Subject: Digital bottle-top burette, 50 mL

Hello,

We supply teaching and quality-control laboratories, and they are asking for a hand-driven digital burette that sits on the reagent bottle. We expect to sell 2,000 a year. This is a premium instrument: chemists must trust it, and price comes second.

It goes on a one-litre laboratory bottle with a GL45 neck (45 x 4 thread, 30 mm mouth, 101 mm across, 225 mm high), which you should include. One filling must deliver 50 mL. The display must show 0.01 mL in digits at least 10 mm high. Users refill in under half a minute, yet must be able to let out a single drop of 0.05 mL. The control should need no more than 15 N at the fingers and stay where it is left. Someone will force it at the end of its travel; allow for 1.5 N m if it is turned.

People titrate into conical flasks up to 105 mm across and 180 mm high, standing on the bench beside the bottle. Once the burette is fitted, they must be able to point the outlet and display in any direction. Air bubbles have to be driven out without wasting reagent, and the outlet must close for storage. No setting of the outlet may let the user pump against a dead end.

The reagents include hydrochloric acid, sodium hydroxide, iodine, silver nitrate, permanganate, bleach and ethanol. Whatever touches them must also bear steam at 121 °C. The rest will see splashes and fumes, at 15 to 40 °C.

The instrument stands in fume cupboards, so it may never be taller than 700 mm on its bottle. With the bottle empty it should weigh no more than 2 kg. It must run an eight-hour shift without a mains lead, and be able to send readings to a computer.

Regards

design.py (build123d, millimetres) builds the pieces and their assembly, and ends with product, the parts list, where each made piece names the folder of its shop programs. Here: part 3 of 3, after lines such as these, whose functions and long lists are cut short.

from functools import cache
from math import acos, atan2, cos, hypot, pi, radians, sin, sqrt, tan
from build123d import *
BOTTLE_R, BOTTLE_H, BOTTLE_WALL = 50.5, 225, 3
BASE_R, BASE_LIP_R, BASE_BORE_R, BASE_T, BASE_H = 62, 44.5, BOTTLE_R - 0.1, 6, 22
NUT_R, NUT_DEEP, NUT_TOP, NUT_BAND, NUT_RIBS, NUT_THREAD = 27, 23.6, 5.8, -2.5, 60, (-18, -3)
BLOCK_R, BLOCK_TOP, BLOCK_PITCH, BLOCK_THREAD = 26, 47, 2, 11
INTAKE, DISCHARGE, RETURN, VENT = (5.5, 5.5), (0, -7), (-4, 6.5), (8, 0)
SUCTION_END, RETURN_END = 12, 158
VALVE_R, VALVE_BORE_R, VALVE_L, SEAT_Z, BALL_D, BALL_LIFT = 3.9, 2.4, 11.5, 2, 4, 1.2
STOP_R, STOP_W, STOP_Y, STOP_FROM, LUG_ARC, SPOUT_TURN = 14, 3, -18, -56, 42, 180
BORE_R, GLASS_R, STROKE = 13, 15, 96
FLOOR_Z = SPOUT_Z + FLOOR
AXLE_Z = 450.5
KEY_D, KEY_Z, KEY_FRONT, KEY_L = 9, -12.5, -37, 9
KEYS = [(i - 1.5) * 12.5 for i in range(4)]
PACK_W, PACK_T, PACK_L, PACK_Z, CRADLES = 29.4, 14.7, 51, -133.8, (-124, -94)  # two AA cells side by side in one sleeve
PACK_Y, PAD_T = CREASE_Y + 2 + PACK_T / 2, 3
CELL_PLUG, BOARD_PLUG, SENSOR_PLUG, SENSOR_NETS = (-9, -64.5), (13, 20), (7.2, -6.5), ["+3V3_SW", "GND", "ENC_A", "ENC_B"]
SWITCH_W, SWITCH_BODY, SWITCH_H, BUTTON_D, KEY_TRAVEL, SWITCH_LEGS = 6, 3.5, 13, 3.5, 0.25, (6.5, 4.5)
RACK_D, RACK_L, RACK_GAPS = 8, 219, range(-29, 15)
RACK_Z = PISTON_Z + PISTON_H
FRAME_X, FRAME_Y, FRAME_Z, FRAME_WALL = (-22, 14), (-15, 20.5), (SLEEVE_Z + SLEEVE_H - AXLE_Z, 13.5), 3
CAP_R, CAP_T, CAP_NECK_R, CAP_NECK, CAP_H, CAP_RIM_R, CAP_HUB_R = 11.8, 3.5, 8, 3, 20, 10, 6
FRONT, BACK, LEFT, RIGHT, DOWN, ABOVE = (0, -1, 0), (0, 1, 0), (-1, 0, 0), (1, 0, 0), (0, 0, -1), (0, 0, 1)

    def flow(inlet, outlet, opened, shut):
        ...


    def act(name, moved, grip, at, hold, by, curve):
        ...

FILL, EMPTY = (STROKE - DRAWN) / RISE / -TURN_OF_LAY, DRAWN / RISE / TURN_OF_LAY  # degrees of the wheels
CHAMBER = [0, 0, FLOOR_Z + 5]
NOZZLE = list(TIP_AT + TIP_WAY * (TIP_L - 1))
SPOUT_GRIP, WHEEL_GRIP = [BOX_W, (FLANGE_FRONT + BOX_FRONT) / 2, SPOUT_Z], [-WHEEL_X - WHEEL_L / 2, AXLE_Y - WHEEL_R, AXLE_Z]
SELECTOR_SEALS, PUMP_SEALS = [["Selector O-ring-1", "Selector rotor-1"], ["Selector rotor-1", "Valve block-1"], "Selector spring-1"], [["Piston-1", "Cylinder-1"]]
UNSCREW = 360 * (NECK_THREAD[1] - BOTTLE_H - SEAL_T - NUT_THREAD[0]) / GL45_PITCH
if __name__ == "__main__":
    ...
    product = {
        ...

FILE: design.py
        "harnesses": [
            {"name": "Battery leads", "after": "Battery-1",
             "ends": {"cells": {"on": "Battery-1", "by": "lead", "at": [PACK_W / 3, PACK_Y, AXLE_Z + PACK_Z + PACK_L], "out": ABOVE, "row": BACK, "pitch": 1.5}, "board": {"board": "Main board-1", "ref": "J1"}},
             "runs": [["cells", 26, "board"]],
             "wires": [["VBAT", "cells.1", "board.1", "AWG26 red", 0.15], ["GND", "cells.2", "board.2", "AWG26 black", 0.15]]},
            {"name": "Sensor cable", "after": "Axle clip-2",
             "ends": {"sensor": {"board": "Sensor board-1", "ref": "J1"}, "board": {"board": "Main board-1", "ref": "J4"}},
             "holds": {"tape": {"by": "tape", "on": "Drive frame-1", "at": [FRAME_X[1] + 1, -4, AXLE_Z - 35], "along": DOWN}},
             "runs": [["sensor", 20, "tape", 125, [19, 4, AXLE_Z - 42], [22, 8, AXLE_Z - 30], [22, -8, AXLE_Z - 15], [22, -8, AXLE_Z + 10], [20, 4, AXLE_Z + 22], "board"]],
             "wires": [[net, f"sensor.{i + 1}", f"board.{i + 1}", f"AWG28 {colour}", 0.02] for i, (net, colour) in enumerate(zip(SENSOR_NETS, ("red", "black", "yellow", "white")))]},
        ],
        "spec": {
            "size": [2 * BASE_R, None, RACK_Z + RACK_L + CAP_H], "volts": 2.4, "range_c": [15, 40], "bar": 0.5,
            "mates": [["Bottle-1", "GL45 neck"], ["Bottle nut-1", "GL45 cap"]],
            "wetted": [f"{name}-1" for name in ("Bottle", "Seal ring", "Ring lock pin", "Suction tube", "Return tube", "Nipple", "Nipple O-ring", "Valve block", "Valve body", "Valve ball", "Valve spring", "Spring retainer",
                                                "Valve O-ring", "Valve screw", "Cylinder O-ring", "Cylinder", "Piston", "Selector rotor", "Selector O-ring", "Discharge tube", "Tip")],
            "meets": ["water", "ethanol", "hydrochloric acid", "sodium hydroxide", "iodine", "silver nitrate", "potassium permanganate", "bleach", "autoclave"],  # only the wetted pieces are steamed, never the head
            "work": [{"drive": "wheels", "by": "hand", "out": "piston", "travel": STROKE, "newtons": 50}],
            "loads": [{"joint": "wheels", "newton_metres": 1.5}, {"in": "Cylinder-1", "bar": 0.5}],
            "flows": [
                flow([*INTAKE, SUCTION_END + 1], CHAMBER, {"intake": BALL_LIFT}, {"intake": 0}),
                flow(CHAMBER, NOZZLE, {"discharge": BALL_LIFT}, {"discharge": BALL_LIFT, "spout": SPOUT_TURN}),
                *[flow(CHAMBER, [*RETURN, RETURN_END + 1], {"discharge": BALL_LIFT, "spout": turn}, {"discharge": BALL_LIFT, "spout": 0}) for turn in (45, 90, SPOUT_TURN)],
            ],
            "acts": [  # the curves are estimates from the seals' friction and the liquid
                act("screw cap", "unscrew", "Bottle nut-1", [NUT_R, 0, BOTTLE_H - 8], "Bottle-1", [["Seal ring-1", "Bottle-1"]], [[UNSCREW, 40], [30, 60], [0, 1200]]),
                act("swivel the head to the front", "swivel", "Valve block-1", [BLOCK_R, 0, FLOOR_Z], "Bottle-1", [["Bottle nut-1", "Seal ring-1"]], [[0, 800], [5, 600], [90, 600]]),
                act("turn the spout to recirculate", "spout", "Spout holder-1", SPOUT_GRIP, "Valve block-1", SELECTOR_SEALS, [[0, 480], [5, 400], [90, 400]]),
                act("fill", "wheels", "Handwheel-1", WHEEL_GRIP, "Bottle-1", [*PUMP_SEALS, "suction"], [[EMPTY, 120], [EMPTY - 10, 100], [FILL, 115]]),
                act("key press", "key 4", "Key-4", [KEYS[3], KEY_FRONT, AXLE_Z + KEY_Z], "Rear shell-1", ["dome of the bought switch"], [[0, 0], [0.15, 3.2], [0.2, 2], [KEY_TRAVEL, 4.5]]),
                act("titrate", "wheels", "Handwheel-1", WHEEL_GRIP, "Bottle-1", [*PUMP_SEALS, "back pressure"], [[FILL, 100], [FILL + 10, 85], [EMPTY, 100]]),
                act("turn the spout up to shut it", "spout", "Spout holder-1", SPOUT_GRIP, "Valve block-1", SELECTOR_SEALS, [[0, 480], [5, 400], [SPOUT_TURN, 400]]),
            ],
        },
    }
